Survey and film crews need to lift heavy laser scanners and cinema cameras from fields and roadsides. A small aircraft maker wants to supply them with a heavy-lift multirotor drone, 60 a year. It is a premium product: payload and steadiness come before price, but so short a run still has to pay for its tooling.

Two people bring it in a van, put it together by hand and change its batteries in the field, all without tools. Whatever comes off must not go back where it would fly wrongly. In flight the landing gear must leave the sensor's sideways view, and vibration must be kept from the sensor. A button on the body must stop every drive, yet one fault in its circuit must not stop the rotors in the air.

Payloads hang from a bought gimbal quick release, rated 25 kg, 56 mm across and 18 mm high, with four M3 threads on a 32 mm square. Crews own six-cell packs of 11 Ah, 63 × 196 × 54 mm and 1,375 g, and fly four at a time. Packs of 65 × 210 × 90 mm must fit too.

The maker assembles and tests in house. Its suppliers cover machining, sheet metal, castings, forgings, extrusions, plastics, printing, rubber and electronics, but no composite lay-up.

| Target | Value |
|---|---|
| Payload | 20 kg |
| Supply | 48 V |
| Mass with packs, no payload | 17 kg |
| Width, propellers parked | 1.9 m at most |
| Largest piece in the van | 1.0 × 1.0 × 0.95 m |
| Room under the quick release | 450 mm at least |
| Raised gear below the release's face | 200 mm at most, within 15 s |
| Loaded landing on two feet | 1 m/s, no repair |
| Weather | light rain, up to 40 °C |

## Design

**Six rotors inside 1.9 m**

I start from 17 kg plus 20 kg of payload. My running mass estimate stands higher, at 19.9 kg, so I size the lift for 39.9 kg, or 391 N. A 28-inch propeller on a 2 kW motor gives 120 N at the most. Four of them would hover at more than 90 N each, even with two arms' weight saved, which leaves too little for gusts. Eight, with 35 mm between neighbouring tips, need a ring of 973 mm radius; with 95 mm of boom beyond each rotor that is 2.14 m across. Six fit on a radius of 745 mm. The boom tips then span 1,680 mm, and each rotor hovers at 65 N, 54% of its limit.

With a figure of merit of 0.65 and an estimated 3,300 rpm, 65 N takes about 820 W, or 2.4 N m. Full thrust takes about 4.4 N m. The motor gives 3.2 N m rated and 4.8 N m peak, and 120 rpm/V on 48 V leaves speed in hand, so it drives the propeller directly. I buy wound stator and magnet ring, and make base, bell and shaft round two 6901 bearings at 23 mm centres.

The rotors hang under the booms, so the slipstream leaves without striking them and the motor sits in a pod that is open only downward. The boom must therefore be cranked: the body lies at 645 to 689 mm above the ground, and each arm climbs to about 780 mm before it runs out to its rotor.

**A boom that comes off, and stays stiff**

Folding arms would stay attached, but a boom swung sideways round its joint still puts a 710 mm propeller about 400 mm to the side, outside the metre that the van allows. So the booms pull off. The joint sits in the riser, its axis at radius 344 mm, where full thrust bends it with 120 N × 401 mm = 48 N m. A hollow 30 mm spigot slides 30 mm into a slit socket. A cam lever closes the socket, and a thumb screw is the second action. At its root the spigot is 29.94 mm outside and 25 mm inside, so it bears 36 MPa, little for 7075. Power, signal and cooling air pass through the same joint. A coding pin stops a boom of the wrong turning sense before its contacts touch.

Without lay-up, the shells are injection moulded in PA6-GF30. One pair of tools serves all six booms, 360 of each shell a year. The body is three like sectors, each of an upper and a lower shell, so its tools stay a third of its size. Walls are 1.4 mm on the booms and 1.8 mm on the body, with ribs and lips drafted 0.7°, and the halves are bonded over a 4 mm lap along the crease.

Nylon alone is too soft for a boom. A tube spar would run into the speed controller, which lies in the boom's air stream. I bond in pultruded carbon instead: two 8 × 1.5 mm strips under the back and two 4 × 4 mm rods on the keel. At radius 450 mm they lie about 47 mm apart, so I = 24 × 32/56 × 47² = 30,300 mm⁴. At 135 GPa that is 4.1 × 10⁹ N mm². Milled 7075 trusses carry the load round both bends, and a 2 mm bulkhead ties the motor to the rods.

Two 1.5 mm aluminium decks close the body. Nylon and aluminium grow unlike, so the bond between them is elastic polyurethane, 0.5 mm thick.

**Legs that hold, then get out of view**

Standing loaded, each foot bears 98 N, 353 mm outside its pivot: 35 N m. A geared motor on the pivot would have to hold that all day, and far more in a landing. A self-locking M5 lead screw pulls a 50 mm horn instead. Its 200 N gives 10 N m, while a leg of about 0.46 kg needs less than 1.5 N m even fully raised. The screw's thrust goes into a yoke, past the gear motor. The yoke rests on two polyurethane buffers, nominally preloaded to 700 N. Standing puts 98 × 353 × cos²17°/50 = 633 N on them, so new buffers just hold the legs on level ground. What preload they lose with age and heat must be measured, and added when they are fitted.

The legs are bent 6061 box tube, 25 × 20 × 2.5 mm. With a 1.5 mm wall, a loaded landing at 1 m/s would put 250 N on a foot and 260 to 300 MPa on the skin of the upper bend, against 240 MPa at yield. The 2.5 mm wall raises the section modulus from 629 to 916 mm³, 1.46 times. A stiffer leg also takes a harder blow, but the buffers soften it: at 250 N on the foot they are pressed from 700 to 1,614 N, at 233 N/mm, and take 4.5 J of the 9.9 J that fall to each of two feet. The leg bends for 5.4 J at the most, so its new stiffness and the added mass raise the blow 1.09 times, to 272 N. That leaves 300 × 1.09/1.46 = 224 MPa, and 1,760 N on the lead screw, which bears 2,500 N, as long as the rotors carry the weight. If they don't, the buffers' give alone, about 29 mm at the foot, adds 196 N × 0.029 m = 5.7 J.

The legs rise 42° at 4.2°/s, in 10 s. I stop there because the legs then pass about 15 mm under the propellers' tips.

**Sensor, packs and air**

Eight wire-rope dampers of 100 N carry a floating plate; 196 N of payload puts about 25 N on each. Four posts pass through rubber snubbers in the belly to a lattice frame with the quick release.

The packs form two strings of two in series. They lie on a bent 5052 tray, 266 mm between its walls and 212 mm between its end stops, so four of the wide packs (260 × 210 mm) fit as well, with thinner foam pads on walls and end stops. The tray slides 13 mm under four bobbins. One fin on the canopy, pressed and turned a quarter, locks both canopy and tray. The canopy is vacuum-formed ABS, and the small covers are sintered PA12, which needs no tools.

Twenty power leads bolt to one board. Each arm has a 12 AWG pair and a signal lead. Only the satellite receivers' leads, on their masts, show outside. Slots in the motor bell draw air from the belly through stub, joint and boom, over the controller's fins. The stop button has two contacts with separate leads, and both must open to stop the drives. Each controller hangs on the line through its own resistor.

**Putting it together**

Retracts go on the bottom deck first, then the sectors with their sockets, then the top deck. Board and autopilot drop in through the hatch and come out the same way. Belly floor, legs and panels follow, then packs and canopy. Each boom is built on the bench, and its controller can be changed once the motor is out.

**Against the brief**

- Payload 20 kg: met on thrust, at 54%; the release is rated 25 kg. Four 11 Ah packs hold 977 Wh against 4.9 kW in hover, so a full load flies 12 minutes at the very most.
- Supply 48 V: met; two six-cell packs in series are 44.4 V nominal, and the electrics are rated for the 48 V class.
- Mass: missed. I aimed at 16.9 kg; the estimate is 19.9 kg. Nylon, aluminium, the retracts and the legs' 2.5 mm tube cost the difference. The lift is sized for it, so I ask the maker whether 19.9 kg may stand; if not, at least 2.9 kg must come out of the whole aircraft, packs aside, for shells, decks and retracts alone can't spare it.
- Width: met, 1,680 mm.
- Van: met. With the booms off, the body on its legs is about 0.81 × 0.91 × 0.85 m.
- Room under the release: met, 529 mm. Behind it two rod antennas hang to about 440 mm above the ground, until they are folded up.
- Raised gear: met, about 150 mm below the release's face after 10 s. A lens that sits higher than that still sees the feet.
- Landing: not shown. I estimate 224 MPa at the skin of the leg's upper bend, against 240 MPa at yield, but only while the rotors carry the weight; without them it goes past yield. The blow must be worked out for that case, and both the bend and the lead screw strengthened to suit. Then a loaded drop test must prove it before release; until then the legs must be inspected after such a landing.
- Tool-free handling: met. Nothing goes back where it would fly wrongly: pins code the booms' turning sense, and left- and right-hand threads the propellers. Each boom also fits two other sockets, where it flies as well, but a red front boom would mislead the eye there. A pilot who mistakes the front steers the wrong way, so all six booms are black, and only the body's front sector, which never comes off, is red.
- Vibration: to be tested. The arms' first modes, estimated at 16 to 20 Hz on the aircraft, are passed during run-up. A yaw mode near 46 Hz lies within the rotors' hover band, so each propeller must be balanced with its adapter, and the autopilot's filter needs a notch at that mode. Whether the dampers keep it from the sensor must be worked out from their stiffness; if not, the arms must be stiffened.
- Stop circuit: missed. A short to earth on the enable line that the controllers share stops all six rotors, and one in an arm stops that rotor. Each controller needs two separate enable paths; then each single fault is to be tested in turn.
- Rain and 40 °C: to be tested. The canopy isn't sealed, so the power board under the hatch still needs a coating, and I estimate the fins at 33 K over the air.
- Tooling and unit price: not costed. Quotes for the four shell moulds, spread over 60 aircraft a year, must show whether the run pays for them.

Three more things need proof: the fill and warp of the long, thin boom shells, the carbon bonds in damp heat, and the propeller adapter's fatigue life.

The model doesn't have the separate enable paths, the stronger bends and lead screws, or the saving in mass: it has the full 19.9 kg.

design.py (build123d, millimetres) builds the pieces and their assembly, and ends with product, the parts list, where each made piece names the folder of its shop programs. Its other words: bodies: what moves as one, the first standing still; joins: how the copies of a body hold; joints: a tree, each at 0 in the pose drawn; stops: copies that meet at the end of a range; loops: pins that close a linkage; couples: gears, screws, belts and cables; springs: their two ends; cables: drawn only; order: each copy with the way it comes from, and how far; show: about six seconds of the product at work; carries: the load of its use; yearly: how many are made in a year; spec: the ratings, loads, sizes and flows of such a product; drives: what moves each axis; tools: tool points with their payload; balances: it walks, flies, swims or balances. Part 1 of 5:

FILE: design.py
import math
from functools import cache

from build123d import *


# ---- Layout. Arms and legs are drawn along +x, and turned to their azimuths.
ARM_AZIMUTHS = (240, 180, 120, 60, 0, 300)  # rotors 1 to 6; the odd ones turn anticlockwise
SECTOR_AZIMUTHS = (270, 150, 30)
LEG_AZIMUTH = 49
LEG_AZIMUTHS = (180 + LEG_AZIMUTH, 180 - LEG_AZIMUTH, LEG_AZIMUTH, 360 - LEG_AZIMUTH)
ROTOR_R, ROTOR_Z, ROTOR_TILT = 745, 656, 3
GLUE, PRINT_GAP = 0.1, 0.2  # bond line, and the room round a sintered piece
WASHER_T, WAVE_T, SPACER_TAP_L, SPACER_DRILL_L = 0.8, 0.5, 9, 12  # M4
CLOSE_HOLE = 4.3  # for M4, ISO 273 fine
LOCK_M3, LOCK_M4 = (5.5, 3.2, 0.45), (7, 4.3, 0.5)  # serrated conical washers, pressed flat under their heads: outside, bore, thickness

# ---- Centre body
BODY_Z0, BODY_CREASE, BODY_Z1, BODY_WALL = 645, 673, 689, 1.8
NOSE_R, FLARE_R, STUB_R = 208, 60, 262  # crease between two stubs, blend into a stub, start of the riser's bend
BAY_R = 122  # inner edge of the shells
COLUMN_R, COLUMN_Y, COLUMN_D = 130, 33, 9
RIB_T, RIB_END = 1.6, 200
GATE_R, GATE_D = 158, 3.6  # the lower shell's gate; the bottom deck is cut away under it
GATE_POSTS, GATE_POST_D = ((134, 27), (134, -27)), 2.8  # the upper shell's gates are on their free ends
DRAIN_R, DRAIN_D, MAST_SCREW_PITCH, DRIVER_D = 219, 5, 28, 5
DRAFT = 0.7
DECK_T, DECK_BOND, DECK_PAD_D = 1.5, 0.5, 10  # each deck stands on pads at the columns, which set its elastic bond line
HATCH = [(24, -124), (76, -94), (101, -40), (101, 40), (56, 99)]  # half outline; the pack leads pass its front, and board and autopilot lift out through it
HEADER_WINDOW = (0, -46, 130, 56)  # middle and size
DECK_WINDOWS = [(-102, 100, 40), (16, 54, 54), (69, 68, 38), (109, 96, 26)]  # y and size
DECK_SIDE_WINDOWS = [(101, 0, 36, 124), (60, 8, 36, 40), (66, 65, 26, 46), (71, -87, 30, 18)]  # middle and size
BAY_Z0, BAY_Z1 = BODY_Z0 - DECK_BOND, BODY_Z1 + DECK_BOND  # on the bottom deck, under the top deck
DECK_Z, TOP_DECK_Z = BAY_Z0 - DECK_T, BAY_Z1 + DECK_T  # under the bottom deck, on the top deck

# ---- Sections of stub and boom: half widths of back, crease and keel, and the crease's depth in percent
BACK_W, CREASE_W, KEEL_W, RISER_CREASE = 18, 35, 21, 40
RISER_DEPTH, RISER_LEAN, BELT = 50, 35, 3
BOOM_WALL = 1.4
LAP_T, LAP_H = 1.5, 4  # lip of the lower shells, inside the upper ones
# rows: back (r, z), keel (r, z), half width of the back, its crown, half width at the crease, its depth, half width of the keel
STUB_ROWS = [(272, 689, 290, 645, 18, 0, 35, 36, 21), (282, 690, 314, 645, 18, 0, 35, 37, 21), (291, 692, 323, 645.5, 18, 0, 35, 38, 21),
             (299, 696, 329, 649, 18, 0, 35, 39, 21), (306, 701, 340, 665, 18, 0, 35, 40, 21), (312, 708, 355, 687, 18, 0, 35, 40, 21)]
BOOM_ROWS = [(342, 752, 379.5, 722, 18, 0.5, 35, 39, 21), (354, 769, 381, 723.5, 18, 0.8, 35, 39, 21), (363, 779, 383, 724.5, 18, 1, 35, 44, 21),
             (376, 783, 387, 725, 18, 1.2, 35, 52, 21), (400, 781, 402, 725, 18, 1.5, 35, 59, 21), (450, 776, 450, 722, 18, 1.5, 35, 66, 20),
             (540, 766, 540, 717, 18, 1.5, 34, 54, 19), (590, 761, 590, 714, 18, 2, 34, 45, 18), (625, 755, 625, 711, 19, 2.5, 35, 38, 19),
             (670, 746, 670, 706, 23, 4, 45, 44, 26), (710, 739, 710, 702, 29, 5, 57, 50, 38), (750, 732, 750, 698, 33, 5, 63, 52, 44),
             (785, 726, 785, 696, 31, 4, 58, 54, 40), (812, 722, 812, 696, 25, 3, 44, 57, 28), (828, 719, 828, 701, 20, 2, 31, 55, 19),
             (835.5, 717.5, 836, 707, 16, 1, 23, 52, 16), (839.7, 715.5, 840, 710, 13, 0.5, 17, 50, 13)]
POD_RIM = [(-58, 0), (-50, 26), (-28, 47), (0, 54), (28, 49), (52, 32), (67, 0)]  # half outlines about the rotor's axis
POD_TOP = [(-92, 0), (-79, 26), (-44, 49), (3, 61), (40, 55), (70, 37), (88, 0)]
POD_TOP_Z, POD_TOP_SLOPE = 722, 7
RIM_Z0, RIM_Z1, RIM_BORE = 23, 27, 94
THROAT_D, THROAT_Z0, THROAT_WALL, THROAT_SEAT_H, RIM_FLOOR, RIM_DRAIN_X = 92, 25, 1.2, 4, 1.6, -51
LAMP_Z, LAMP_X, LAMP_LEAN, LAMP_L, LAMP_W = 32.5, 73, 45, 12, 7

# ---- Hard points: an aluminium truss through each bend of an arm, keyed and tied into both shells
TRUSS_W, TRUSS_GAP, TRUSS_CORNER, STUB_TRUSS_R, BOOM_TRUSS_R = 12, 0.2, 3.2, 243, 442
STUB_WINDOWS = [[(230, 652.5), (260, 652.5), (260, 681.5), (230, 681.5)],  # corners (r, z)
                [(262.5, 652.5), (281, 652.5), (287, 649.5), (321, 649.5), (293, 688), (281, 682), (262.5, 681.5)],
                [(325, 649.5), (341, 672.5), (322, 677), (324, 690), (309, 697), (296.5, 688.5)]]
BOOM_WINDOWS = [[(344.5, 748), (348.5, 731), (361.5, 727.5), (364, 737.5), (373.5, 737.5), (361.5, 773)],
                [(378, 732.5), (413, 731.5), (413, 772.5), (392, 774.5), (380, 778.5), (363.5, 776)],
                [(415.5, 731), (455, 728), (455, 768.5), (415.5, 772)]]
STUB_TIES, STUB_POST_H = ((250, 688.8), (273, 688.8)), 14  # radius, and height of the screw's head
BOOM_TIES, BOOM_POST_H = ((-339, 141.5), (-310, 137)), 24  # in the rotor's frame
KEY_D, KEY_H, KEY_HOLE, TIE_L, TIE_GRIP, INSERT_L = 8, 6, 8.5, 40, 4.5, 6
BOOM_TIE_HOLE, STUB_TIE_HOLE = 3.4, 4  # a sector's two stubs lie far apart, so their screws need more room

# ---- Stringers: pultruded carbon, two under a boom's back and two on its keel, from the flanks of the truss's chords to the pod
STRINGER_BOND, CARBON_DENSITY = 0.15, 1.55
STRINGER_Y = TRUSS_W / 2 + STRINGER_BOND
BACK_STRIP_W, BACK_STRIP_T, BACK_STRIP_SPAN, BACK_STRIP_L = 8, 1.5, (400, 690), 293  # span: from radius to radius
KEEL_ROD_W, KEEL_ROD_L, KEEL_R, KEEL_Z, KEEL_LEAN = 4, 320, 390, 727.6, 3.4  # the inner end of its underside, and its fall
KEEL_BOW_R, KEEL_SPLAY = 3000, 3  # sprung outward, past the speed controller
PIP_D, PIP_TIP_D, PIP_H, BACK_PIP_RS, KEEL_PIPS = 2, 1.6, 2.2, (450, 670), ((55, 1), (200, -1))  # they locate the stringers; on the keel: along the rod, and on which side

# ---- Boom lock, in the joint's frame: x outward, y across, z along the spigot
JOINT_R, JOINT_Z, JOINT_TILT = 351, 722, 14
CLAMP_H, FLANGE_H = 11, 4
SPIGOT_X, SPIGOT_D, SPIGOT_BORE, SPIGOT_L, SPIGOT_PLAY = -7.5, 30, 26, 30, 0.06
SOCKET_D, SOCKET_BOND, SLIT_W, RELIEF_W, RELIEF_Y = 34, 0.04, 2.5, 1.5, 3
SOCKET_SCREWS, SOCKET_HEAD_H, SOCKET_TAP_L, SOCKET_DRILL_L = ((8, -14.5), (-21, -15.5)), 4.5, 11, 13
AIR_HOLES, SOCKET_HOLE = (((3.5, 22), 10), ((13.5, 12), 10), ((-7.5, -23.5), 9)), ((15.5, -2), 10)  # place and diameter; the last one only lightens the socket
CUP_D, CUP_LUG_D, CUP_FLOOR_Z = 39, 7.5, -36
SPIGOT_SCREW_XS, SPIGOT_TAP_L, SPIGOT_DRILL_L, LEAD_SLOT = (-12, 14.5), 9.5, 11.5, (11, 6, 9)  # slot: length, width, y
CODE_SPOTS, CODE_D, CODE_L, BLANK_L = ((3, -23), (17, -13)), 4, 24, 6  # coding pin of clockwise and of anticlockwise arms
GASKET_T, GASKET_D, GASKET_SQUEEZE = 3, 32, 1
PLUG_W, PLUG_H, PLUG_POLE, PLUG_PIN_L, PLUG_SIGNAL_X, PLUG_SCREW_X, PLUG_SHOULDER = 13, 14, 8.5, 8, -4, 3, 0.5
EAR_X0, EAR_X1, EAR_Y, BOLT_Y = -19, 2, 43, 38
CAM_R, CAM_THROW, BARREL_D, LEVER_H, PADDLE_H, PADDLE_X, LEVER_SLOT = 6.5, 0.6, 8, 10, 18, 22, 4.15
LEVER_OPEN, CAM_BITE = 120, 0.04
SAFETY_X, SAFETY_Y, SAFETY_LUG_R = -3, -43, 5
KNOB_D, KNOB_H, KNOB_NECK_D, KNOB_NECK_H, SAFETY_L = 12, 4, 8, 12.5, 12

# ---- Motor and propeller, in the rotor's frame: z = 0 in the middle of the propeller's hub
MOTOR_D, BELL_Z, BELL_T, BELL_RIM_ID, BELL_TOP = 89, 16, 2, 83, 24
BOSS_D, BOSS_Z = 33, 13
BELL_HUB_D, BELL_HUB_R, BELL_HUB_TOP, BELL_SEAT_H, SEAT_Z, SEAT_ID, SEAT_RELIEF = 18, 3, 22, 2.5, 15, 23, 0.5  # the adapter's seat is a ring
VENTS, VENT_SWEEP, VENT_Z, VENT_H, VENT_CUTTER_R, VENT_PATH_R = 6, 30, 18, 3, 10, 50.5
IRON_ID, MAGNET_ID, POLES, IRON_TOP = 86, 82, 42, 43
STATOR_D, STATOR_BORE, STATOR_Z0, STATOR_Z1, SLOTS = 81, 30, 27, 41, 36
BEARING_ID, BEARING_OD, BEARING_W, BEARING_ZS, BEARING_PRESS, BEARING_BOND = 12, 24, 6, (23, 46), 0.004, 0.03  # 6901-2RS
BASE_BORE, BASE_NECK_D, BASE_D, BASE_FLANGE_Z, BASE_TOP = 21, 34, 60, 47, 52
MOTOR_PCD, BASE_VENT_D, BASE_VENT_PCD, MOTOR_PLATE_D, MOTOR_PLATE_T, MOTOR_SCREW_Z = 50, 8, 46, 99, 2, 67
PLATE_SLOT_W, PLATE_SLOT_X, PLATE_WINDOW = 24, 39, [(7, 17, 3), (23, 36, 3), (0, 45, 30)]  # half outline
PLATE_HOLE_D, PLATE_HOLE = 10, (32, 21)
PLATE_TAB_W, PLATE_TAB_ANGLE, PLATE_BEND_R, PLATE_BEND_K, PLATE_RELIEF = 11, KEEL_LEAN + ROTOR_TILT, 6, 0.43, 2  # for the keel stringers
SHAFT_TOP, SHAFT_COLLAR_D, SHAFT_WAIST_D, SHAFT_PRESS, CLIP_GROOVE_D, CLIP_T, SHIM_T = 55.5, 15, 11.8, 0.03, 9, 1.1, 0.5
SHAFT_Z, SPACER_D, SPACER_L = SEAT_Z + SEAT_RELIEF, 15, BEARING_ZS[1] - BEARING_ZS[0] - BEARING_W
SLEEVE_D, SLEEVE_FLANGE_D, SLEEVE_FLANGE_T = 6, 8, 1
CLIP_Z = BEARING_ZS[1] + BEARING_W + SHIM_T
STUD_D, STUD_L, SHAFT_TAP_L, SHAFT_DRILL_L = 8, 19.5, 22, 34  # M8; drilled on to lighten the shaft
STUD_WAIST_D, STUD_WAIST_L, STUD_WAIST_R = 5.5, 11, 1.5  # the stud stretches, and the seat takes the propeller's bending
HUB_D, HUB_T, HUB_BORE, HUB_PCD, DISC_T = 30, 7, 10, 20, 2  # 28 inch propeller hub: bore 10, four M3 on 20
ADAPTER_D, ADAPTER_T, ADAPTER_NECK_D, ADAPTER_NECK_R = 28, 4, 14, 2
# radius, leading edge (y, z), trailing edge (y, z), thickness
BLADE_ROWS = [(13, 13, 0, -13, 0, 6.5), (35, 14, 1, -14, -2, 6.5), (55, 19, 5, -26, -9, 6.5), (78, 22, 6, -35, -13, 5.5), (120, 22, 4.5, -35, -13, 5),
              (180, 20, -1.5, -30, -12, 4), (250, 17, -6, -23, -12, 3), (310, 13, -8.5, -17, -12, 2.4), (343, 8, -10, -14, -12.5, 1.8), (355, -2, -11.5, -13, -12.5, 1.4)]
ESC_X, ESC_TOP, ESC_L, ESC_W, ESC_H, ESC_FINS, ESC_FIN_T, ESC_FIN_H = -82, 77, 60, 22, 14, 8, 0.8, 7
ESC_SCREW_X, ESC_SCREW_Y, ESC_REST_X, ESC_TAB_T, BAFFLE_X, BAFFLE_T = -41, 6, -98, 2, -110, 3

# ---- Legs and retracts
LEG_ROOT = (208.5, 600)
LEG_RUNS = [(49, 26), (119, 75), (340, 16), (180, 36)]  # length, angle from the plumb line
LEG_W, LEG_D, LEG_WALL, LEG_CORNER, LEG_BEND_R = 25, 20, 2.5, 6, 40
LEG_SCREW_AT, TANG_L, TANG_LEAD_IN, COLLAR_D, COLLAR_H = 10, 29, 0.8, 25, 7
PIVOT_R, PIVOT_Z, PIVOT_D, PIVOT_PLAY, HORN, HORN_LEAN = 198, 572, 8, 0.08, 50, 17
RETRACT = 42
KNUCKLE_W, HORN_T, HORN_R, KNUCKLE_HUB_R, HORN_SLOT_W, HORN_SLOT_FLOOR = 32.5, 16, 10.5, 7, 6, 45
TRUNNION_D, TRUNNION_NECK_D, TRUNNION_END_D, LEAD_D, LEAD_PITCH, LEAD_TIP = 12, 8, 6, 5, 0.8, 221
YOKE_R, YOKE_T, THRUST_WASHER_T = 133, 5, 1  # the yoke's back, which carries the gear motor
BUFFER_Y, BUFFER_D, BUFFER_BORE, BUFFER_FREE, BUFFER_L = 19, 16, 6.5, 25, 22  # polyurethane spring ISO 10069-1
GUIDE_D, GUIDE_FLANGE_D, GUIDE_FLANGE_T, GUIDE_BOSS_D = 6, 17, 2, 10.5
BLOCK_R0, WING_R, BLOCK_R1, BLOCK_W, WING_W, TAB_T = 146, 150, 162, 36, 58, 2.5
BLOCK_END, BLOCK_WALL, BLOCK_WAIST, BLOCK_TAP_L, BLOCK_DRILL_L = 13, 8, 3.5, 8, 10.5  # round its window
WING_NOTCH_Z, WING_NOTCH_H, WING_NOTCH_R = 600, 28, 7.5  # behind the panels' vent holes
BLOCK_SCREW_R, BLOCK_SCREW_Y, CHEEK_SCREW_R, CHEEK_SCREW_ZS, CHEEK_T = 154, 10, 158, (587, 622), 3
GEARMOTOR_D, GEARMOTOR_L, GEARMOTOR_SCREW_PITCH, GEARMOTOR_FLANGE_T = 16, 44, 27, 6
PANEL_SCREW_Y, PANEL_SCREW_ZS, PANEL_T, PANEL_GAP = 25, (581, 626), 2, 0.3
FOOT_R, FOOT_Z, FOOT_W, ROCKER_T, TOE_Y, FOOT_ROCK = 551, 20, 26, 13.5, 40, 18.5
SLEEVE_L, SLEEVE_WALL, FOOT_COLLAR_H, FOOT_EAR_Y, PAD_T, TOE_HOLE_D, TOE_HOLE_Y = 27, 2, 8, 20, 3, 4, 38

# ---- Belly and payload mount
BELLY_Z, BELLY_T, BELLY_X, BELLY_Y, BELLY_FACE_X = 569.5, 1.5, 146, 140, 60
BELLY_FLOOR = BELLY_Z + BELLY_T
VENT_HOLE_D, VENT_HOLE_PITCH, VENT_HOLE_ROWS = 4, 6, 7  # perforated patch in the belly plate
PANE_L, PANE_T, PANE_LAP = 50, 1.5, 5  # under the front status light
DAMPER_H, DAMPER_BAR, DAMPER_SPOTS = 20, (42, 9, 5), ((58, 92, 0), (104, 48, 90))
FLOAT_T, POST_X, POST_Y, POST_D, POST_L, FRAME_T = 3, 104, 85, 8, 40, 4
SWAY, SNUBBER_D, SNUBBER_WALL = 6, 20, 2  # the floating plate's room; the posts meet rubber after 4
FLOAT_Z = BELLY_FLOOR + DAMPER_H
FRAME_Z = FLOAT_Z - POST_L - FRAME_T
RELEASE_D, RELEASE_H, RELEASE_PITCH = 56, 18, 32  # gimbal quick release: four M3 on a square of 32
ANTENNA_X, ANTENNA_Y, ANTENNA_L, ANTENNA_KNEE, ANTENNA_D = 60, 125, 131, 27, 14
CAMERA_Z, CAMERA_SCREW_X, CAMERA_T, STATUS_Z, STATUS_W, STATUS_H = 608, 16, 10, 578, 52, 11
BUTTON_Z, SOCKET_Y, INLET_X = 585, 122, 134

# ---- Avionics
BOARD_Y, BOARD_L, BOARD_W, BOARD_T, BOARD_HOLE_X, BOARD_HOLE_Y, STANDOFF_H = -18, 156, 116, 3.2, 73, 53, 8
BOARD_Z = DECK_Z + STANDOFF_H
BATTERY_PAD_X, BATTERY_PAD_PITCH, BATTERY_PAD_Y, PLUS_PADS, ESC_PAD_PITCH, HEADER_H, LUG_H = 24, 18, -48, (7, -23), 15, 4.3, 10  # on the board, about its middle
ELEMENT_SIDE, ELEMENT_PINS, ELEMENT_PITCH, ELEMENT_HOLE = 13, 5, 2.54, 1.5  # press-fit power element, with its pins in a square
ESC_PADS = ((-68, -23, 180), (-68, 16, 180), (-48, 49, 90), (48, 49, 90), (68, 16, 0), (68, -23, 0))  # middle of each pair, and the way its leads leave
GUARD_T, PACK_GUARD_H, PACK_GUARD_REACH, ARM_GUARD_H, ARM_GUARD_REACH = 1.5, 20, 18, 17, 14  # walls between the lugs; they reach so far past the screws
PILOT_HEADERS, BELLY_HEADER_Y = ((-24, 50), (24, 50), (-7, 50), (9, 50)), -7
BELLY_HEADERS = {"service": 4, "retract 1": 4, "retract 2": 4, "rear light": 3, "payload": 7, "camera": 3, "radio": 4, "front light": 3, "retract 3": 4, "retract 4": 4,
                 "stop A": 2, "stop B": 2}  # poles
PILOT_Y, PILOT_SIZE, PILOT_PITCH, PILOT_PORT_PITCH, PILOT_PORT_ROWS = 72, (95, 45, 33), (84, 34), (66, 10), 4
RADIO_Y, RADIO_SIZE, RADIO_PITCH, RADIO_FOOT_T = 10, (78, 46, 16), (68, 36), 5
QS8_SIZE, QS8_NOSE_H, QS8_GRIP_H, QS8_RECESS, QS8_CONTACT_D, QS8_POLE = (34, 16, 26), 14, 16, (24, 0.8, 4), 8, 8  # QS8-S, nominal: check against the supplier's drawing
PACK_SOCKET_PITCH, PACK_SOCKET_Y, PACK_SOCKET_Z, BRIDGE_SCREW_H = 42, -126, 722, 6
BRIDGE_T, BRIDGE_H, BRIDGE_LEDGE, BRIDGE_FEET, BRIDGE_FOOT_W, BRIDGE_FOOT_T, BRIDGE_RIB_T = 2.4, 14, 2.5, ((-58, -146), (58, -146), (0, -146)), 16, 4, 1.6
HANDLE_REST_Z, SOCKET_CLAMP_T = 717.3, 3

# ---- Battery tray
PACK_SIZE, PACK_Y = (63, 196, 54), 2  # 6S 11 Ah; the tray also takes packs of 23 Ah, 65 x 210 x 90
TRAY_T, TRAY_X, TRAY_L, TRAY_WALL_L, TRAY_WALL_H, TRAY_BEND_R, TRAY_RELIEF = 1.5, 133, 212, 200, 26, 1.5, 2
TRAY_NOTCH_X, TRAY_NOTCH_H = 123, 6  # the walls pass over four column screws
END_STOPS, END_STOP_W = ((10, -1), (115, -1), (30, 1), (115, 1)), 20  # x, and the end of the tray
WALL_PAD_T, WALL_PAD_H, WALL_PAD_Y = 8, 16, 88  # on end stops and walls; the large packs take thinner ones
RAIL_L, RAIL_W, RAIL_H, PACK_PAD_T = 256, 10, 5, 2  # the rails stand 1.3 above the screw heads, and stiffen the floor under the straps
RAIL_Y, STRAP_W, STRAP_T, STRAP_SLOT_Z, STRAP_SLOT_H, HANDLE_TAB_W = 62, 20, 1.2, 12, 3, 20
HANDLE_SWING, HANDLE_X = (-20, 193), TRAY_X + TRAY_T + WASHER_T
HANDLE_Z, HANDLE_T, HANDLE_W, HANDLE_REACH, HANDLE_CHAMFER, HANDLE_BEND_R = 760, 4, 16, 151, 36, 15  # pivots above the middle of either size of pack
TRAY_SLIDE, TRAY_LEAD_IN, BOBBIN_X, BOBBIN_Y, BOBBIN_NECK_D, BOBBIN_NECK_H, BOBBIN_D, BOBBIN_H = 13, 3, 110, 34, 7, 1.8, 12, 3
CONE_SPOTS, CONE_D, CONE_H, CONE_SHANK_D = ((-110, -76), (110, -76), (0, 118)), 7, 5, 4
PACK_Z = TOP_DECK_Z + TRAY_T + RAIL_H + PACK_PAD_T

# ---- Canopy and fin latch
CANOPY_Z, CANOPY_WALL, LIP_Z = 690, 1.3, 666
# rows: z, nose y, its half width, shoulder (x, y), greatest half width, hip (x, y), tail corner (x, y), tail y
CANOPY_ROWS = [(680, -243, 77, 145, -139, 188, 167, 100, 106, 184, 205), (705, -238, 79.5, 144, -133, 185, 164, 100, 104, 181, 202),
               (735, -228, 84, 145, -122, 179, 161, 102, 103, 179, 199), (770, -202, 92, 146, -104, 167, 154, 105, 102, 175, 194),
               (800, -165, 99, 145, -86, 154, 145, 108, 100, 169, 186), (835, -98, 104, 137, -52, 141, 134, 110, 98, 160, 174)]
# rows: y, height of the ridges, half width of the recess between them, its height
ROOF_ROWS = [(-250, 782, 56, 776), (-180, 807, 56, 801), (-130, 818, 58, 810), (-90, 823, 78, 817), (0, 828, 82, 825), (100, 830, 82, 829),
             (160, 826, 82, 825), (220, 813, 82, 811)]
HINGE_Y, HINGE_Z, HINGE_X, HINGE_LUG_W, HINGE_PIN_D, HINGE_STUD_X, HINGE_STUD_Y = -222, 677, 30, 9, 4, 12, -178
CANOPY_OPEN, LIP_NOTCH_Y, HINGE_ROOT_T = 105, -224, 8
LATCH_Y, LATCH_D, LATCH_PIN_D, LATCH_PIN_L, DETENT_W, LATCH_PUSH = 138, 8, 3, 16, 2, 1.5
FIN_Z, FIN_PIN_H, GUIDE_PIN_H, LATCH_FOOT_D, LATCH_RAMP = 831, 5, 3.5, 22, 35
FIN_ROWS = [(0, 15, -46, 14), (5, 12.5, -38, 13), (11, 9, -26, 12), (17, 6, -12, 11), (20, 3, -2, 9)]  # height, half width, front, back
SPRING_D, SPRING_WIRE, SPRING_COILS, SPRING_L, SPRING_FREE = 11.2, 1, 6, 18, 30

# ---- Antenna masts, folded behind the side stubs
MAST_Y, MAST_Z, MAST_FOLD, MAST_LEAN, MAST_H = 70, 639, 82, 14, 180
MAST_FOOT_W, MAST_FOOT_T, MAST_FOOT_H, MAST_EAR_W, MAST_ROD_D, MAST_ROD_PITCH, MAST_ROD_Z = 34, 14, 26, 6, 8, 17, 9
MAST_WASHER_D, MAST_WASHER_T, MAST_WASHER_GAP, MAST_HEEL = 13, 2, 1.6, 20
GNSS_D, GNSS_H, MAST_HEAD_T, MAST_ROD_WALL = 54, 15, 4, 1


# ---------------------------------------------------------------- helpers
def sin(a):
    return math.sin(math.radians(a))


def cos(a):
    return math.cos(math.radians(a))


def tan(a):
    return math.tan(math.radians(a))


BASE = (Align.CENTER, Align.CENTER, Align.MIN)
HANG = (Align.CENTER, Align.CENTER, Align.MAX)
CUT, KEEP = Mode.SUBTRACT, Mode.INTERSECT
FLIP = Rot(180, 0, 0)
JOINT = Pos(JOINT_R, 0, JOINT_Z) * Rot(0, JOINT_TILT, 0)
MOTOR = Pos(ROTOR_R, 0, ROTOR_Z) * Rot(0, -ROTOR_TILT, 0)
LAMP = Pos(LAMP_X, 0, LAMP_Z) * Rot(0, 90 + LAMP_LEAN, 0)
ESC = Pos(ESC_X, 0, ESC_TOP)
BAFFLE = Plane.YZ.offset(BAFFLE_X).location
KEEL = MOTOR.inverse() * Pos(KEEL_R, 0, KEEL_Z) * Rot(0, KEEL_LEAN, 0)
KEEL_RODS = [KEEL * Pos(0, s * (STRINGER_Y + KEEL_ROD_W / 2), KEEL_ROD_W / 2) * Rot(90 - 90 * s, 0, 0) for s in (1, -1)]
LAP_SHIFT = Pos(-LAP_H / 2, 0, LAP_H)
SKEW = tan(RISER_LEAN - JOINT_TILT)
LEVER_X = EAR_X1 + CAM_R + CAM_THROW - CAM_BITE
TRUNNION_Z, TRUNNION_OUT, TRUNNION_IN = PIVOT_Z + HORN, PIVOT_R + HORN * tan(HORN_LEAN), PIVOT_R - HORN * tan(RETRACT - HORN_LEAN)
LATCH_PIN_Z = BAY_Z1 - math.sqrt(LATCH_PIN_D**2 - DETENT_W**2) / 2
LATCH_ENDS = (LATCH_PIN_Z - 4.5, FIN_Z + FIN_PIN_H + 4)
GUIDE_PIN_Z = TOP_DECK_Z + TRAY_T + GUIDE_PIN_H
TANG_HALF, TANG_W = LEG_D / 2 - LEG_WALL - GLUE, LEG_W - 2 * (LEG_WALL + GLUE)


def at(place, x=0, y=0, z=0):
    """Where a point of that frame lies."""
    return (place * Pos(x, y, z)).position


def way(place, x=0, y=0, z=0):
    """Where a direction of that frame points."""
    return (at(place, x, y, z) - at(place)).normalized()


def polar(r, a):
    return (r * cos(a), r * sin(a))


def four(x, y):
    return [(x, y), (-x, y), (-x, -y), (x, -y)]


def mirrored(half):
    """The whole outline from its half at +x."""
    return half + [(-p[0], *p[1:]) for p in half[::-1] if p[0]]


def quartered(quarter):
    """The whole outline from its first quadrant, anticlockwise."""
    top = mirrored(quarter)
    return top + [(p[0], -p[1], *p[2:]) for p in top[::-1] if p[1]]


def outline(corners, radius=0):
    """A face through corners (x, y) or (x, y, radius)."""
    points, ends, arcs = [Vector(*c[:2]) for c in corners], [], []
    for k, (p, c) in enumerate(zip(points, corners)):
        r = c[2] if len(c) > 2 else radius
        a, b = (points[k - 1] - p).normalized(), (points[(k + 1) % len(points)] - p).normalized()
        half = a.get_angle(b) / 2
        ends.append((p + a * r / tan(half), p + b * r / tan(half)))
        if r:
            arcs.append(Edge.make_three_point_arc(ends[-1][0], p + (a + b).normalized() * r * (1 / sin(half) - 1), ends[-1][1]))
    lines = [Edge.make_line(ends[k - 1][1], end[0]) for k, end in enumerate(ends) if (ends[k - 1][1] - end[0]).length > 1e-6]
    face = Face(Wire(lines + arcs))
    return face if face.normal_at().Z > 0 else -face


def turned(profile):
    """The solid of revolution about z of a profile of (radius, z)."""
    return Solid.revolve(Plane.XZ * outline(profile), 360, Axis.Z)


def rod(d, start, end):
    """A cylinder between two points."""
    start, end = Vector(start), Vector(end)
    return Solid.make_cylinder(d / 2, (end - start).length, Plane(start, z_dir=end - start))


def slab(x0, x1, y0, y1, z0, z1):
    return Solid.make_box(x1 - x0, y1 - y0, z1 - z0, Plane((x0, y0, z0)))


def drilled(d, depth, core=None, core_depth=0):
    """A blind hole down from z = 0 with the drill's point; a tapped one has its core drilled deeper."""
    r = (core or d) / 2
    steps = [(d / 2, -depth), (r, -depth), (r, -core_depth)] if core else [(r, -depth)]
    return turned([(0, 0), (d / 2, 0), *steps, (0, steps[-1][1] - r * tan(20))])


def eased(corners, cuts, belts=()):
    """A closed wire through the corners, each blended over its length in cuts; the sides that start at the corners in belts keep more of their straight."""
    edges, ends = [], []
    for k, (p, cut) in enumerate(zip(corners, cuts)):
        sides = corners[k - 1] - p, corners[(k + 1) % len(corners)] - p
        ends.append([p + side * min(cut / side.length, 0.27 if start in belts else 0.42) for side, start in zip(sides, (k - 1, k))])
    for k, p in enumerate(corners):
        edges += [Edge.make_bezier(ends[k][0], p, ends[k][1]), Edge.make_line(ends[k][1], ends[(k + 1) % len(corners)][0])]
    return Wire(edges)


def inset(points, wall):
    """An anticlockwise polygon, moved in by a wall."""
    out = []
    for k, (x, y) in enumerate(points):
        (ax, ay), (bx, by) = points[k - 1], points[(k + 1) % len(points)]
        la, lb = math.hypot(x - ax, y - ay), math.hypot(bx - x, by - y)
        na, nb = ((ay - y) / la, (x - ax) / la), ((y - by) / lb, (bx - x) / lb)
        f = wall / (1 + na[0] * nb[0] + na[1] * nb[1])
        out.append((x + (na[0] + nb[0]) * f, y + (na[1] + nb[1]) * f))
    return out


def faired(rows, between):
    """Rows at about even steps, on curves that pass through the given ones and never overshoot them."""
    steps = [math.dist(a, b) for a, b in zip(rows, rows[1:])]
    rates = [[(v - u) / h for u, v in zip(a, b)] for a, b, h in zip(rows, rows[1:], steps)]
    slopes = [rates[0], *([2 * p * q / (p + q) if p * q > 0 else 0 for p, q in zip(a, b)] for a, b in zip(rates, rates[1:])), rates[-1]]
    out = []
    for k, h in enumerate(steps):
        count = max(round(h / between), 1)
        for t in (i / count for i in range(count)):
            out.append([(1 + 2 * t) * (1 - t) ** 2 * a + t * (1 - t) ** 2 * h * p + t * t * (3 - 2 * t) * b + t * t * (t - 1) * h * q
                        for a, b, p, q in zip(rows[k], rows[k + 1], slopes[k], slopes[k + 1])])
    return out + [rows[-1]]


# ---------------------------------------------------------------- skins of body, boom and canopy
def flared(r, half):
    """Half width of the body at radius r, on the line that lies at that half width along the stub."""
    centre = CREASE_W + FLARE_R
    blend, start = centre - half, (NOSE_R + FLARE_R - centre * sin(30)) / cos(30)
    if r >= start:
        return half
    if r >= start - blend * cos(30):
        return centre - math.sqrt(blend**2 - (start - r) ** 2)
    return (NOSE_R + FLARE_R - blend - r * cos(30)) / sin(30)


def arm_section(row, wall, flare=False):
    """The six-sided section of stub and boom, with a narrow belt at the crease."""
    r1, z1, r0, z0, back, crown, waist, share, keel = row
    up = Vector(r1 - r0, 0, z1 - z0)
    high = up.length
    crease, belt = high * (1 - share / 100), min(BELT, high / 4)
    points = inset(mirrored([(keel, 0), (waist, crease - belt), (waist, crease + belt), (back, high - crown), *[(0, high + crown / 3)] * bool(crown)]), wall)
    cuts = [4 - wall / 2] * 4
    corners = [Vector(r0, math.copysign(flared(r0, abs(y)), y) if flare else y, z0) + up.normalized() * h for y, h in points]
    return eased(corners, cuts + [high] * bool(crown) + cuts, (1, len(corners) - 3))


def crease_of(row):
    r1, z1, r0, z0, share = *row[:4], row[7] / 100
    return (r1 + (r0 - r1) * share, z1 + (z0 - z1) * share)


def riser_row(height, crown):
    """The riser's section at that height in the joint's frame."""
    back, keel = (at(JOINT, SKEW * height + side * RISER_DEPTH / 2, 0, height) for side in (-1, 1))
    return (back.X, back.Z, keel.X, keel.Z, BACK_W, crown, CREASE_W, RISER_CREASE, KEEL_W)


def hub_row(r):
    return (r, BODY_Z1, r, BODY_Z0, BACK_W, 0, CREASE_W, 100 * (BODY_Z1 - BODY_CREASE) / (BODY_Z1 - BODY_Z0), KEEL_W)


def stub_rows():
    return faired([hub_row(STUB_R), *STUB_ROWS, riser_row(-CLAMP_H, 0)], 7)


def boom_rows():
    return faired([riser_row(FLANGE_H, 0.5), *BOOM_ROWS], 10)


@cache
def riser_skin(wall=0):
    return Solid.make_loft([arm_section(row, wall) for row in stub_rows()])


def wedge(z0, z1, reach=600):
    """The sixth of the plan that belongs to one arm."""
    return Solid.extrude(Pos(0, 0, z0) * outline([(0, 0), (reach, -reach * tan(30)), (reach, reach * tan(30))]), (0, 0, z1 - z0))


def twice(*solids):
    """Features of one arm, for both arms of a sector."""
    return [solid.rotate(Axis.Z, a) for a in (-30, 30) for solid in solids]


@cache
def sector_skin(wall=0):
    """A third of the centre body with two stubs, about +x; with a wall, the room inside it."""
    with BuildPart() as sixth:
        add(Solid.make_loft([arm_section(hub_row(r), wall, flare=True) for r in range(STUB_R - 144, STUB_R + 1, 6)]))
        add(wedge(BODY_Z0 - 1, BODY_Z1 + 1), mode=KEEP)
        add(riser_skin(wall))
    with BuildPart() as third:
        add(twice(sixth.part))
    return third.part


def parted(line, side, half_width):
    """All that lies above (1) or below (-1) a parting line of edges in (r, z)."""
    a, b = line[0] @ 0, line[-1] @ 1
    corners = [b, Vector(b.X, 0, JOINT_Z + side * 200), Vector(a.X, 0, JOINT_Z + side * 200), a]
    rim = Wire([*line, *(Edge.make_line(p, q) for p, q in zip(corners, corners[1:]))])
    return Solid.extrude(Pos(0, -half_width, 0) * Face(rim), (0, 2 * half_width, 0))


@cache
def arm_side(side):
    """That side of the stub's parting: level, up the riser's crease, and out along its end."""
    points = [Vector(r, 0, z) for r, z in map(crease_of, stub_rows())]
    crease = Edge.make_spline(points, [(1, 0, 0), (sin(RISER_LEAN), 0, cos(RISER_LEAN))])
    return parted([Edge.make_line((-100, 0, BODY_CREASE), points[0]), crease, Edge.make_line(points[-1], at(JOINT, 260, 0, -CLAMP_H))], side, 500)


@cache
def sector_side(side):
    """That side of a sector's parting, within its drafted seams and inner edge."""
    def plan(z, lean):
        corners = [(BAY_R / cos(30), 0), polar(BAY_R / cos(30), -60), polar(520, -60), (520, 0), polar(520, 60), polar(BAY_R / cos(30), 60)]
        return Wire.make_polygon([(x, y, z) for x, y in inset(corners, lean)])

    with BuildPart() as both:
        add(twice(arm_side(side) & wedge(400, 1000)))
        add(Solid.make_loft([plan(BODY_CREASE + h, GLUE / 2 + h * side * tan(DRAFT)) for h in sorted((side * 70, -side * 2))], ruled=True).fuse(
            *twice(slab(STUB_R, 400, -60, 60, BODY_Z0 - 10, JOINT_Z + 10))), mode=KEEP)
    return both.part


@cache
def boom_skin(wall=0):
    """The boom without its pod, in the rotor's frame; with a wall, the room inside it."""
    rows = boom_rows()
    if wall:
        tip = lambda r: r - wall * max(r - 790, 0) / 50
        rows = [(tip(row[0]), row[1], tip(row[2]), *row[3:]) for row in rows[:-1]]
    return Solid.make_loft([MOTOR.inverse() * arm_section(row, wall) for row in rows])


def egg(half, grow):
    return inset(half[::-1] + [(x, -y) for x, y in half[1:-1]], -grow)


def loop(points):
    return Wire([Edge.make_spline(points, periodic=True, parameters=list(range(len(points) + 1)))])


@cache
def pod_skin(grow=0):
    """The bowl under the boom's end, in the rotor's frame."""
    rim = [Vector(x, y, RIM_Z1) for x, y in egg(POD_RIM, grow)]
    top = [at(MOTOR.inverse(), ROTOR_R + x, y, POD_TOP_Z - x * tan(POD_TOP_SLOPE)) for x, y in egg(POD_TOP, grow)]
    return Solid.make_loft([loop(rim), loop(top)], ruled=True)


@cache
def boom_side(side):
    """That side of the boom's parting: along its end, then along the crease to the tip."""
    points = [Vector(r, 0, z) for r, z in map(crease_of, boom_rows())]
    crease = Edge.make_spline(points + [points[-1] + Vector(4, 0, 0.5)])
    line = [Edge.make_line(at(JOINT, -120, 0, FLANGE_H), points[0]), crease, Edge.make_line(crease @ 1, crease @ 1 + Vector(100, 0, 0))]
    return MOTOR.inverse() * parted(line, side, 150)

@cache
def canopy_skin(wall=0):
    """Faceted walls, cut by a roof with two ridges; with a wall, the room inside."""
    walls, roof, rows = [], [], faired(CANOPY_ROWS, 12)
    for k, (z, nose, nose_x, shoulder_x, shoulder_y, wide, hip_x, hip_y, tail_x, tail_y, tail) in enumerate(rows):
        below, above = rows[max(k - 1, 0)], rows[min(k + 1, len(rows) - 1)]
        lean = wall * (math.hypot(1, (above[1] - below[1]) / (above[0] - below[0])) - 1)
        half = [(0, nose + lean), (nose_x, nose + 4 + lean), (shoulder_x, shoulder_y + lean / 2), (wide, -10), (hip_x + 6, hip_y), (tail_x, tail_y + 6), (0, tail + 3)]
        cuts = [7, 8, 99, 40, 40]
        walls.append(eased([Vector(x, y, z) for x, y in inset(mirrored(half), wall)], [99, *cuts, 99, *cuts[::-1]]))
    for y, ridge, recess_x, recess in faired(ROOF_ROWS, 25):
        half = [(210, 640), (210, ridge - 72), (152, ridge - 27), (123, ridge - 5), (96, ridge), (recess_x, recess - 3), (0, recess + 1)]
        cuts = [3, 3, 6, 6, 5, 5]
        roof.append(eased([Vector(x, y, z) for x, z in inset(mirrored(half), wall)], [*cuts, 99, *cuts[::-1]]))
    with BuildPart() as skin:
        add(Solid.make_loft(walls))
        add(Solid.make_loft(roof), mode=KEEP)
    return skin.part


# ---------------------------------------------------------------- hard points
def tie_features(side, ties, post, hole):
    """A shell's keys, which stand in the truss, and the holes in them: countersunk above, and for an insert below."""
    r, root, taper, keys, holes = KEY_D / 2, KEY_HOLE / 2 - 0.08, tan(DRAFT), [], []
    for x, head in ties:
        if side > 0:
            keys.append(Pos(x, 0, head) * turned([(0, -KEY_H), (r, -KEY_H), (r + 12 * taper, KEY_H), (0, KEY_H)]))
            holes.append(Pos(x, 0, head) * turned([(0, -KEY_H), (hole / 2, -KEY_H), (hole / 2 + 0.05, hole / 2 - 3.31), (3.45, 0.09), (3.55, KEY_H), (0, KEY_H)]))
        else:
            top = Pos(x, 0, head - TIE_L + TIE_GRIP)
            core = [top * turned([(0, 0), (1.7, 0), (1.5, 7 - post), (0, 7 - post)])] * (post > 3 * INSERT_L)
            keys.append(top * turned([(0, 0), (root - post * taper, 0), (root, -post), (0, -post)]) - [top * rod(4, (0, 0, 0), (0, 0, -INSERT_L)), *core])
    return keys, holes


def truss_face(skin, windows):
    """Side view of a truss that fills this skin, in the arm's frame: x outward, y up."""
    with BuildSketch() as face:
        add((Rot(-90, 0, 0) * Pos(0, -TRUSS_W / 2, 0) * skin) & Face.make_rect(2000, 2000))
        add([outline(corners, TRUSS_CORNER) for corners in windows], mode=CUT)
    return face.sketch


def key_holes(place, ties, post):
    return [place * rod(KEY_HOLE, (x, 0, head + 5), (x, 0, head - TIE_L - post)) for x, head in ties]


def cup_face():
    """Plan of the stub block's head, with a lug for each of the socket's screws."""
    with BuildSketch() as face:
        with Locations((SPIGOT_X, 0)):
            Circle(CUP_D / 2)
        with Locations(SOCKET_SCREWS):
            Circle(CUP_LUG_D / 2)
        Rectangle(4 * CUP_D, TRUSS_W)
        fillet([v for v in face.vertices() if abs(v.X) < CUP_D], TRUSS_CORNER)
    return face.sketch


def make_stub_block():
    """A cup for the socket's shank, on a truss that runs round the stub's bend"""
    wall, floor = BODY_WALL + TRUSS_GAP, -SPIGOT_L - GASKET_T + GASKET_SQUEEZE
    skin = riser_skin(wall) + slab(STUB_TRUSS_R, STUB_R, -TRUSS_W, TRUSS_W, BODY_Z0 + wall, BODY_Z1 - wall)
    with BuildPart() as block:
        extrude(Pos(0, 0, -CLAMP_H) * cup_face(), CUP_FLOOR_Z + CLAMP_H)
        add(slab(-120, 30, -TRUSS_W / 2, TRUSS_W / 2, -120, CUP_FLOOR_Z))
        with BuildSketch(Plane(JOINT.inverse() * Plane.XZ.location)):
            add(truss_face(skin, STUB_WINDOWS))
        extrude(amount=CUP_D, both=True, mode=KEEP)
        with Locations((SPIGOT_X, 0, 0)):
            add(turned([(0, 0), (SOCKET_D / 2, 0), (SOCKET_D / 2, -SPIGOT_L), (GASKET_D / 2 + GLUE, -SPIGOT_L), (GASKET_D / 2 + GLUE, floor), (0, floor)]), mode=CUT)
        extrude(Pos(SPIGOT_X, 0, -SPIGOT_L) * plug_face(GLUE), -PLUG_H, mode=CUT)
        add(Pos(SPIGOT_X + PLUG_SCREW_X, 0, -SPIGOT_L - PLUG_H) * rod(3, (0, 0, 0), (0, 0, -9)), mode=CUT)  # M3
        with Locations([(*spot, -CLAMP_H) for spot in SOCKET_SCREWS]):
            add(drilled(4, SOCKET_TAP_L, 3.3, SOCKET_DRILL_L), mode=CUT)  # M4
        add(key_holes(JOINT.inverse(), STUB_TIES, STUB_POST_H), mode=CUT)
    return block.part


def make_boom_block():
    """A truss that runs round the boom's knee; the spigot is screwed to its foot"""
    with BuildPart() as block:
        with BuildSketch(Plane(JOINT.inverse() * Plane.XZ.location)):
            add(truss_face(MOTOR * boom_skin(BOOM_WALL + TRUSS_GAP), BOOM_WINDOWS))
            add(outline([(BOOM_TRUSS_R, 600), (900, 600), (900, 800), (BOOM_TRUSS_R, 800)]), mode=CUT)
        extrude(amount=TRUSS_W / 2, both=True)
        with Locations([Pos(x, 0, FLANGE_H) * FLIP for x in SPIGOT_SCREW_XS]):
            add(drilled(5, SPIGOT_TAP_L, 4.2, SPIGOT_DRILL_L), mode=CUT)  # M5
        add(key_holes(JOINT.inverse() * MOTOR, BOOM_TIES, BOOM_POST_H), mode=CUT)
    return block.part


# ---------------------------------------------------------------- centre body
def block_screws():
    """Where the retract blocks' screws stand, in the frame of the nearest arm."""
    spots = [at(Rot(0, 0, LEG_AZIMUTH - 60), BLOCK_SCREW_R, y) for y in (-BLOCK_SCREW_Y, BLOCK_SCREW_Y)]
    return [(p.X, side * p.Y) for p in spots for side in (1, -1)]


def body_features(side):
    """Ribs and bosses inside a body shell, and the holes through it."""
    skin = BODY_Z1 if side > 0 else BODY_Z0
    floor = skin - side * BODY_WALL / 2
    lean = abs(BODY_CREASE - floor) * tan(DRAFT)
    inside, holes = [], []
    for y in (-COLUMN_Y, COLUMN_Y):
        rib = [Wire.make_polygon([(r, y + s * (RIB_T / 2 + grow), z) for r, s in ((COLUMN_R, -1), (RIB_END + grow, -1), (RIB_END + grow, 1), (COLUMN_R, 1))])
               for z, grow in ((BODY_CREASE, 0), (floor, lean))]
        inside.append(Solid.make_loft(rib, ruled=True) & sector_skin(BODY_WALL / 2).rotate(Axis.Z, 30))
        inside.append(Pos(COLUMN_R, y) * turned([(0, BODY_CREASE), (COLUMN_D / 2, BODY_CREASE), (COLUMN_D / 2 + lean, floor), (0, floor)]))
        holes.append(Pos(COLUMN_R, y) * turned([(0, BODY_CREASE), (2.25, BODY_CREASE), (2.25 + lean, skin + side), (0, skin + side)]))
    if side < 0:
        for r in (DRAIN_R - MAST_SCREW_PITCH / 2, DRAIN_R + MAST_SCREW_PITCH / 2):
            inside.append(Pos(r, 0) * turned([(0, floor), (4.3, floor), (4.1, skin + 8), (0, skin + 8)]))
            holes.append(rod(4, (r, 0, skin - 1), (r, 0, skin + 8)))
        holes += [rod(d, (x, y, skin - 1), (x, y, skin + BODY_WALL)) for x, y, d in [(DRAIN_R, 0, DRAIN_D), *[(*p, 8.5) for p in block_screws()]]]
    else:
        holes += [rod(DRIVER_D, (x, y, skin - BODY_WALL), (x, y, skin + 1)) for x, y in block_screws()]  # under the canopy, for the key
    keys, ties = tie_features(side, STUB_TIES, STUB_POST_H, STUB_TIE_HOLE)
    inside += [key & slab(0, 400, -9, 9, BODY_Z0 + BODY_WALL / 2, BODY_Z1 - BODY_WALL / 2) for key in keys]
    notches = [rod(LATCH_PIN_L + 3, (*polar(LATCH_Y, a), skin - BODY_WALL), (*polar(LATCH_Y, a), skin + 1)) for a in (-60, 60) if side > 0]  # for the latch's pin
    posts = [Pos(*spot) * turned([(0, BODY_CREASE), (GATE_POST_D / 2, BODY_CREASE), (GATE_POST_D / 2 + lean, floor), (0, floor)]) for spot in GATE_POSTS if side > 0]
    return twice(*inside) + posts, twice(*holes, *ties) + notches


def deck_pads(side):
    """Seats of the deck at a shell's four columns"""
    skin, r, rise = BODY_Z1 if side > 0 else BODY_Z0, DECK_PAD_D / 2, side * DECK_BOND
    pad = turned([(0, skin - rise), (r + 2 * DECK_BOND, skin - rise), (r, skin + rise), (0, skin + rise)])
    return twice(*[Pos(COLUMN_R, y) * pad for y in (-COLUMN_Y, COLUMN_Y)])


def body_lap():
    """The lower shell's lip, and the room inside that shell."""
    def star(z):
        inward = BODY_WALL + GLUE + LAP_T - (z - BODY_CREASE) * tan(DRAFT)
        half = CREASE_W - inward
        root = (NOSE_R - inward - half * sin(30)) / cos(30)
        arm = [(root, -half, FLARE_R + inward), (420, -half, 0), (420, half, 0), (root, half, FLARE_R + inward)]
        return Pos(0, 0, z) * outline([(*tuple(at(Rot(0, 0, a), x, y))[:2], r) for a in range(30, 390, 60) for x, y, r in arm]).outer_wire()

    inner = Solid.make_loft([star(BODY_Z0 - 1), star(JOINT_Z + 10)], ruled=True)
    with BuildPart() as lip:
        add(twice((LAP_SHIFT * arm_side(-1)) & wedge(400, 1000)))
        add(Solid.extrude(Pos(3, 0, BODY_Z0) * outline([(0, 0), polar(520, -60), (520, 0), polar(520, 60)]), (0, 0, 99)), mode=KEEP)
        add(sector_skin(BODY_WALL + GLUE), mode=KEEP)
        add(inner, mode=CUT)
    return lip.part, sector_skin(BODY_WALL) & inner


def body_shell(side):
    inside, holes = body_features(side)
    lip, room = body_lap() if side < 0 else ([], sector_skin(BODY_WALL))
    with BuildPart() as shell:
        add(sector_skin())
        add(sector_side(side), mode=KEEP)
        add(room, mode=CUT)
        add([*inside, *deck_pads(side), *(lip and lip.solids())])
        if side < 0:
            add(rod(GATE_D, (GATE_R, 0, BAY_Z0), (GATE_R, 0, BODY_Z0 + BODY_WALL / 2)))  # the gate's stub, trimmed level with the pads
        add(holes, mode=CUT)
    return shell.part


def make_body_lower():
    """The body is three like sectors, each of two shells"""
    return body_shell(-1)


def make_body_upper():
    return body_shell(1)


def plug_face(grow=0):
    """Section of the stub's connector."""
    with BuildSketch() as face:
        SlotOverall(SPIGOT_BORE + 2 * (grow - GLUE), PLUG_W + 2 * grow, rotation=90)
    return face.sketch


# ---------------------------------------------------------------- booms
def motor_screws():
    return [polar(MOTOR_PCD / 2, a) for a in (45, 135, 225, 315)]


def esc_screws():
    """Over the pod's mouth, so that the controller can be changed once the motor is out."""
    return [(ESC_SCREW_X, -ESC_SCREW_Y), (ESC_SCREW_X, ESC_SCREW_Y)]


def back_stringer_section(row, side):
    """Corners of a strip under the crowned back, in the rotor's frame; the first two face the shell."""
    seat = arm_section(row, BOOM_WALL + STRINGER_BOND)
    inner, outer = (max(map(Vector, seat.intersect(Plane.XZ.offset(-side * y))), key=lambda p: p.Z) for y in (STRINGER_Y, STRINGER_Y + BACK_STRIP_W))
    across = (outer - inner).normalized()
    down = across.cross(Vector(side, 0, 0)) * BACK_STRIP_T
    inner -= across * down.Y / across.Y  # its lower edge keeps off the truss
    outer = inner + across * BACK_STRIP_W
    return [at(MOTOR.inverse(), *p) for p in (inner, outer, outer + down, inner + down)]


def boom_row(r):
    return min(boom_rows(), key=lambda row: abs(row[0] - r))


@cache
def back_stringer(side):
    """Flat strip, drawn as it is sprung into the upper shell; side 1 is the left one"""
    first, last = (boom_row(r)[0] for r in BACK_STRIP_SPAN)
    with BuildPart() as strip:
        loft([Face(Wire.make_polygon(back_stringer_section(row, side))) for row in boom_rows() if first <= row[0] <= last])
    return strip.part


def keel_path():
    """Along the truss's chord, and then outward."""
    with BuildLine() as path:
        straight = Line((0, 0), (BOOM_TRUSS_R - KEEL_R, 0))
        bow = JernArc(straight @ 1, straight % 1, KEEL_BOW_R, KEEL_SPLAY)
        PolarLine(bow @ 1, KEEL_ROD_L - straight.length - bow.length, KEEL_SPLAY)
    return path.wire()


@cache
def make_keel_stringer():
    """Square rod, drawn as it is sprung between its pips. It leaves the keel before the pod, and ends on a tab of the motor plate"""
    path = keel_path()
    with BuildPart() as stringer:
        with BuildSketch(Plane.YZ):
            Rectangle(KEEL_ROD_W, KEEL_ROD_W)
        sweep(path=path)
    return stringer.part


def stringer_pips(side):
    """Cones beside the stringers, inside a boom shell."""
    off, root = PIP_D / 2 + STRINGER_BOND, BOOM_WALL / 2 + STRINGER_BOND
    if side > 0:
        edges = [back_stringer_section(boom_row(r), 1)[:2] for r in BACK_PIP_RS]
        spots = [(p.X, s * y, p.Z) for inner, outer in edges for p, y in ((inner, STRINGER_Y - off), (outer, outer.Y + off)) for s in (1, -1)]
    else:
        beside = [keel_path() @ (along / KEEL_ROD_L) + Vector(0, out * (KEEL_ROD_W / 2 + off)) for along, out in KEEL_PIPS]
        spots = [at(KEEL, p.X, s * (STRINGER_Y + KEEL_ROD_W / 2 + p.Y)) for p in beside for s in (1, -1)]
    pip = turned([(0, side * root), (PIP_D / 2, side * root), (PIP_TIP_D / 2, -side * PIP_H), (0, -side * PIP_H)])
    return [Pos(spot) * pip for spot in spots]


def boom_features(side):
    """Posts, bosses, pips and keys inside a boom shell, and the holes through it."""
    inside, holes = tie_features(side, BOOM_TIES, BOOM_POST_H, BOOM_TIE_HOLE)
    if side > 0:
        seat, step, bore = BASE_TOP + MOTOR_PLATE_T, MOTOR_SCREW_Z - SLEEVE_FLANGE_T, SLEEVE_D / 2 + 0.05
        for spot in motor_screws():
            inside.append(Pos(*spot) * turned([(0, seat), (4.7, seat), (4.85, step - 3), (5.8, step - 1.5), (6.1, 90), (0, 90)]))
            holes.append(Pos(*spot) * turned([(0, seat), (bore, seat), (bore + 0.1, step), (SLEEVE_FLANGE_D / 2 + 0.2, step), (SLEEVE_FLANGE_D / 2 + 0.45, 90), (0, 90)]))
        for spot in [*esc_screws(), (ESC_REST_X, 0)]:
            inside.append(Pos(*spot) * turned([(1.15, ESC_TOP), (3.2, ESC_TOP), (3.6, ESC_TOP + 30), (0, ESC_TOP + 30), (0, ESC_TOP + 10), (1.05, ESC_TOP + 10)]))
    return [solid & boom_skin(BOOM_WALL / 2) for solid in inside] + stringer_pips(side), holes


def make_boom_upper():
    inside, holes = boom_features(1)
    with BuildPart() as shell:
        add(boom_skin())
        add(boom_side(1), mode=KEEP)
        add(boom_skin(BOOM_WALL), mode=CUT)
        add(inside)
        add(holes, mode=CUT)
    return shell.part


@cache
def boom_lap():
    """The lower shell's lip, and the room inside that shell."""
    crease = [(at(MOTOR.inverse(), r, 0, z), row[6]) for row in boom_rows() for r, z in [crease_of(row)]]

    def plan(z):
        half = [Vector(p.X, waist - BOOM_WALL - GLUE - LAP_T + (z - p.Z) * tan(DRAFT), z) for p, waist in crease if p.X < POD_TOP[0][0]]
        end = half[-1].X - z * tan(DRAFT)  # the lip ends where the pod begins
        left = [Vector(-440, half[0].Y, z), *half[4:-1:4], Vector(end, half[-1].Y, z), Vector(end, 90, z), Vector(120, 90, z)]
        return Wire.make_polygon(left + [Vector(p.X, -p.Y, z) for p in left[::-1]])

    inner = Solid.make_loft([plan(10), plan(170)], ruled=True)
    with BuildPart() as lip:
        add(boom_skin(BOOM_WALL + GLUE))
        add(LAP_SHIFT * boom_side(-1), mode=KEEP)
        add(inner, mode=CUT)
    return lip.part, boom_skin(BOOM_WALL) & inner


def pod_room():
    return pod_skin(-BOOM_WALL / cos(25))


def make_boom_lower():
    lip, room = boom_lap()
    with BuildPart() as shell:
        add(boom_skin())
        add(pod_skin())
        add(boom_side(-1), mode=KEEP)
        add(room, mode=CUT)
        add(pod_room(), mode=CUT)
        add([*boom_features(-1)[0], *lip.solids()])
        add(rod(4, at(LAMP, z=2), at(LAMP, z=-6)), mode=CUT)  # lamp lead
    return shell.part


def plate_slot():
    """The speed controller goes in and out through the motor plate."""
    return outline([(-MOTOR_PLATE_D, -PLATE_SLOT_W / 2), (PLATE_SLOT_X, -PLATE_SLOT_W / 2, 3), (PLATE_SLOT_X, PLATE_SLOT_W / 2, 3), (-MOTOR_PLATE_D, PLATE_SLOT_W / 2)])


def make_pod_rim():
    """Black ring under the pod, with a tab that carries the lamp. Its throat rises to the motor plate, which centres it: it ties the motor to the lower shell,
    and runs 1.5 off the rotor, so that the bell draws its air through the boom."""
    bore, seat, top = THROAT_D / 2, MOTOR_PLATE_D / 2 + GLUE, BASE_TOP + MOTOR_PLATE_T
    with BuildPart() as rim:
        add(pod_skin(2.8))
        with BuildSketch(Plane.YZ.offset(30)):
            add(outline([(-30, RIM_Z1), (30, RIM_Z1), (10, RIM_Z1 + 14, 2), (-10, RIM_Z1 + 14, 2)]))
        extrude(amount=70, mode=KEEP)
        add([pod_skin(GLUE), boom_skin(-GLUE)], mode=CUT)
        add(Solid.make_loft([loop([Vector(x, y, z) for x, y in egg(POD_RIM, grow)]) for z, grow in ((RIM_Z0, -0.5), (RIM_Z1, 3))], ruled=True))
        extrude(Face(loop([Vector(x, y, RIM_Z0 + RIM_FLOOR) for x, y in egg(POD_RIM, -3)])), RIM_Z1 - RIM_Z0, dir=(0, 0, 1), mode=CUT)
        add(turned([(0, RIM_Z0), (bore + 2 * THROAT_WALL, RIM_Z0), (bore + 2 * THROAT_WALL, RIM_Z0 + RIM_FLOOR), (bore + THROAT_WALL, RIM_Z1), (bore + THROAT_WALL, BASE_TOP - THROAT_SEAT_H),
                    (seat + THROAT_WALL, BASE_TOP - 1), (seat + THROAT_WALL, top), (0, top)]))
        add(turned([(0, RIM_Z0), (RIM_BORE / 2, RIM_Z0), (bore, THROAT_Z0), (bore, BASE_TOP), (seat, BASE_TOP), (seat, top - 0.3), (seat + 0.3, top), (0, top)]), mode=CUT)
        extrude(Pos(0, 0, BASE_TOP) * plate_slot(), MOTOR_PLATE_T, mode=CUT)
        add(rod(2, (RIM_DRAIN_X, 0, RIM_Z0), (RIM_DRAIN_X, 0, RIM_Z1)), mode=CUT)
        with BuildSketch(Plane(LAMP).offset(0.6)):
            SlotOverall(LAMP_L + 2 * PRINT_GAP, LAMP_W + 2 * PRINT_GAP)
        extrude(amount=5, mode=CUT)
        add(rod(4, at(LAMP, z=2), at(LAMP, z=-3)), mode=CUT)
    return rim.part


# ---------------------------------------------------------------- boom lock
def band(height, lug_side):
    """Corners of a ring that follows the riser's section at that height, from the keel round to the back; the safety screw's lug is on the -y side."""
    x, half = SKEW * height, RISER_DEPTH / 2 + 0.5
    keel, back, crease = (x + half, KEEL_W), (x - half, BACK_W), (x - half + RISER_DEPTH * RISER_CREASE / 100, CREASE_W + 1)
    flank = lambda end, at_x: crease[1] + (end[1] - crease[1]) * (at_x - crease[0]) / (end[0] - crease[0])
    x0, x1, tip = SAFETY_X - SAFETY_LUG_R, SAFETY_X + SAFETY_LUG_R, SAFETY_Y - SAFETY_LUG_R
    lug = [(x0, -flank(back, x0), 3.5), (x0, tip, SAFETY_LUG_R), (x1, tip, SAFETY_LUG_R), (x1, -flank(keel, x1), 3.5)]
    far = [(EAR_X1, flank(keel, EAR_X1), 3.2), (EAR_X1, EAR_Y, 1), (EAR_X0, EAR_Y, 1), (EAR_X0, flank(back, EAR_X0), 3.2)] if lug_side else [(*crease, 6)]
    return [(keel[0], -keel[1], 5), (*keel, 5), *far, (*back, 5), (back[0], -back[1], 5), *lug]
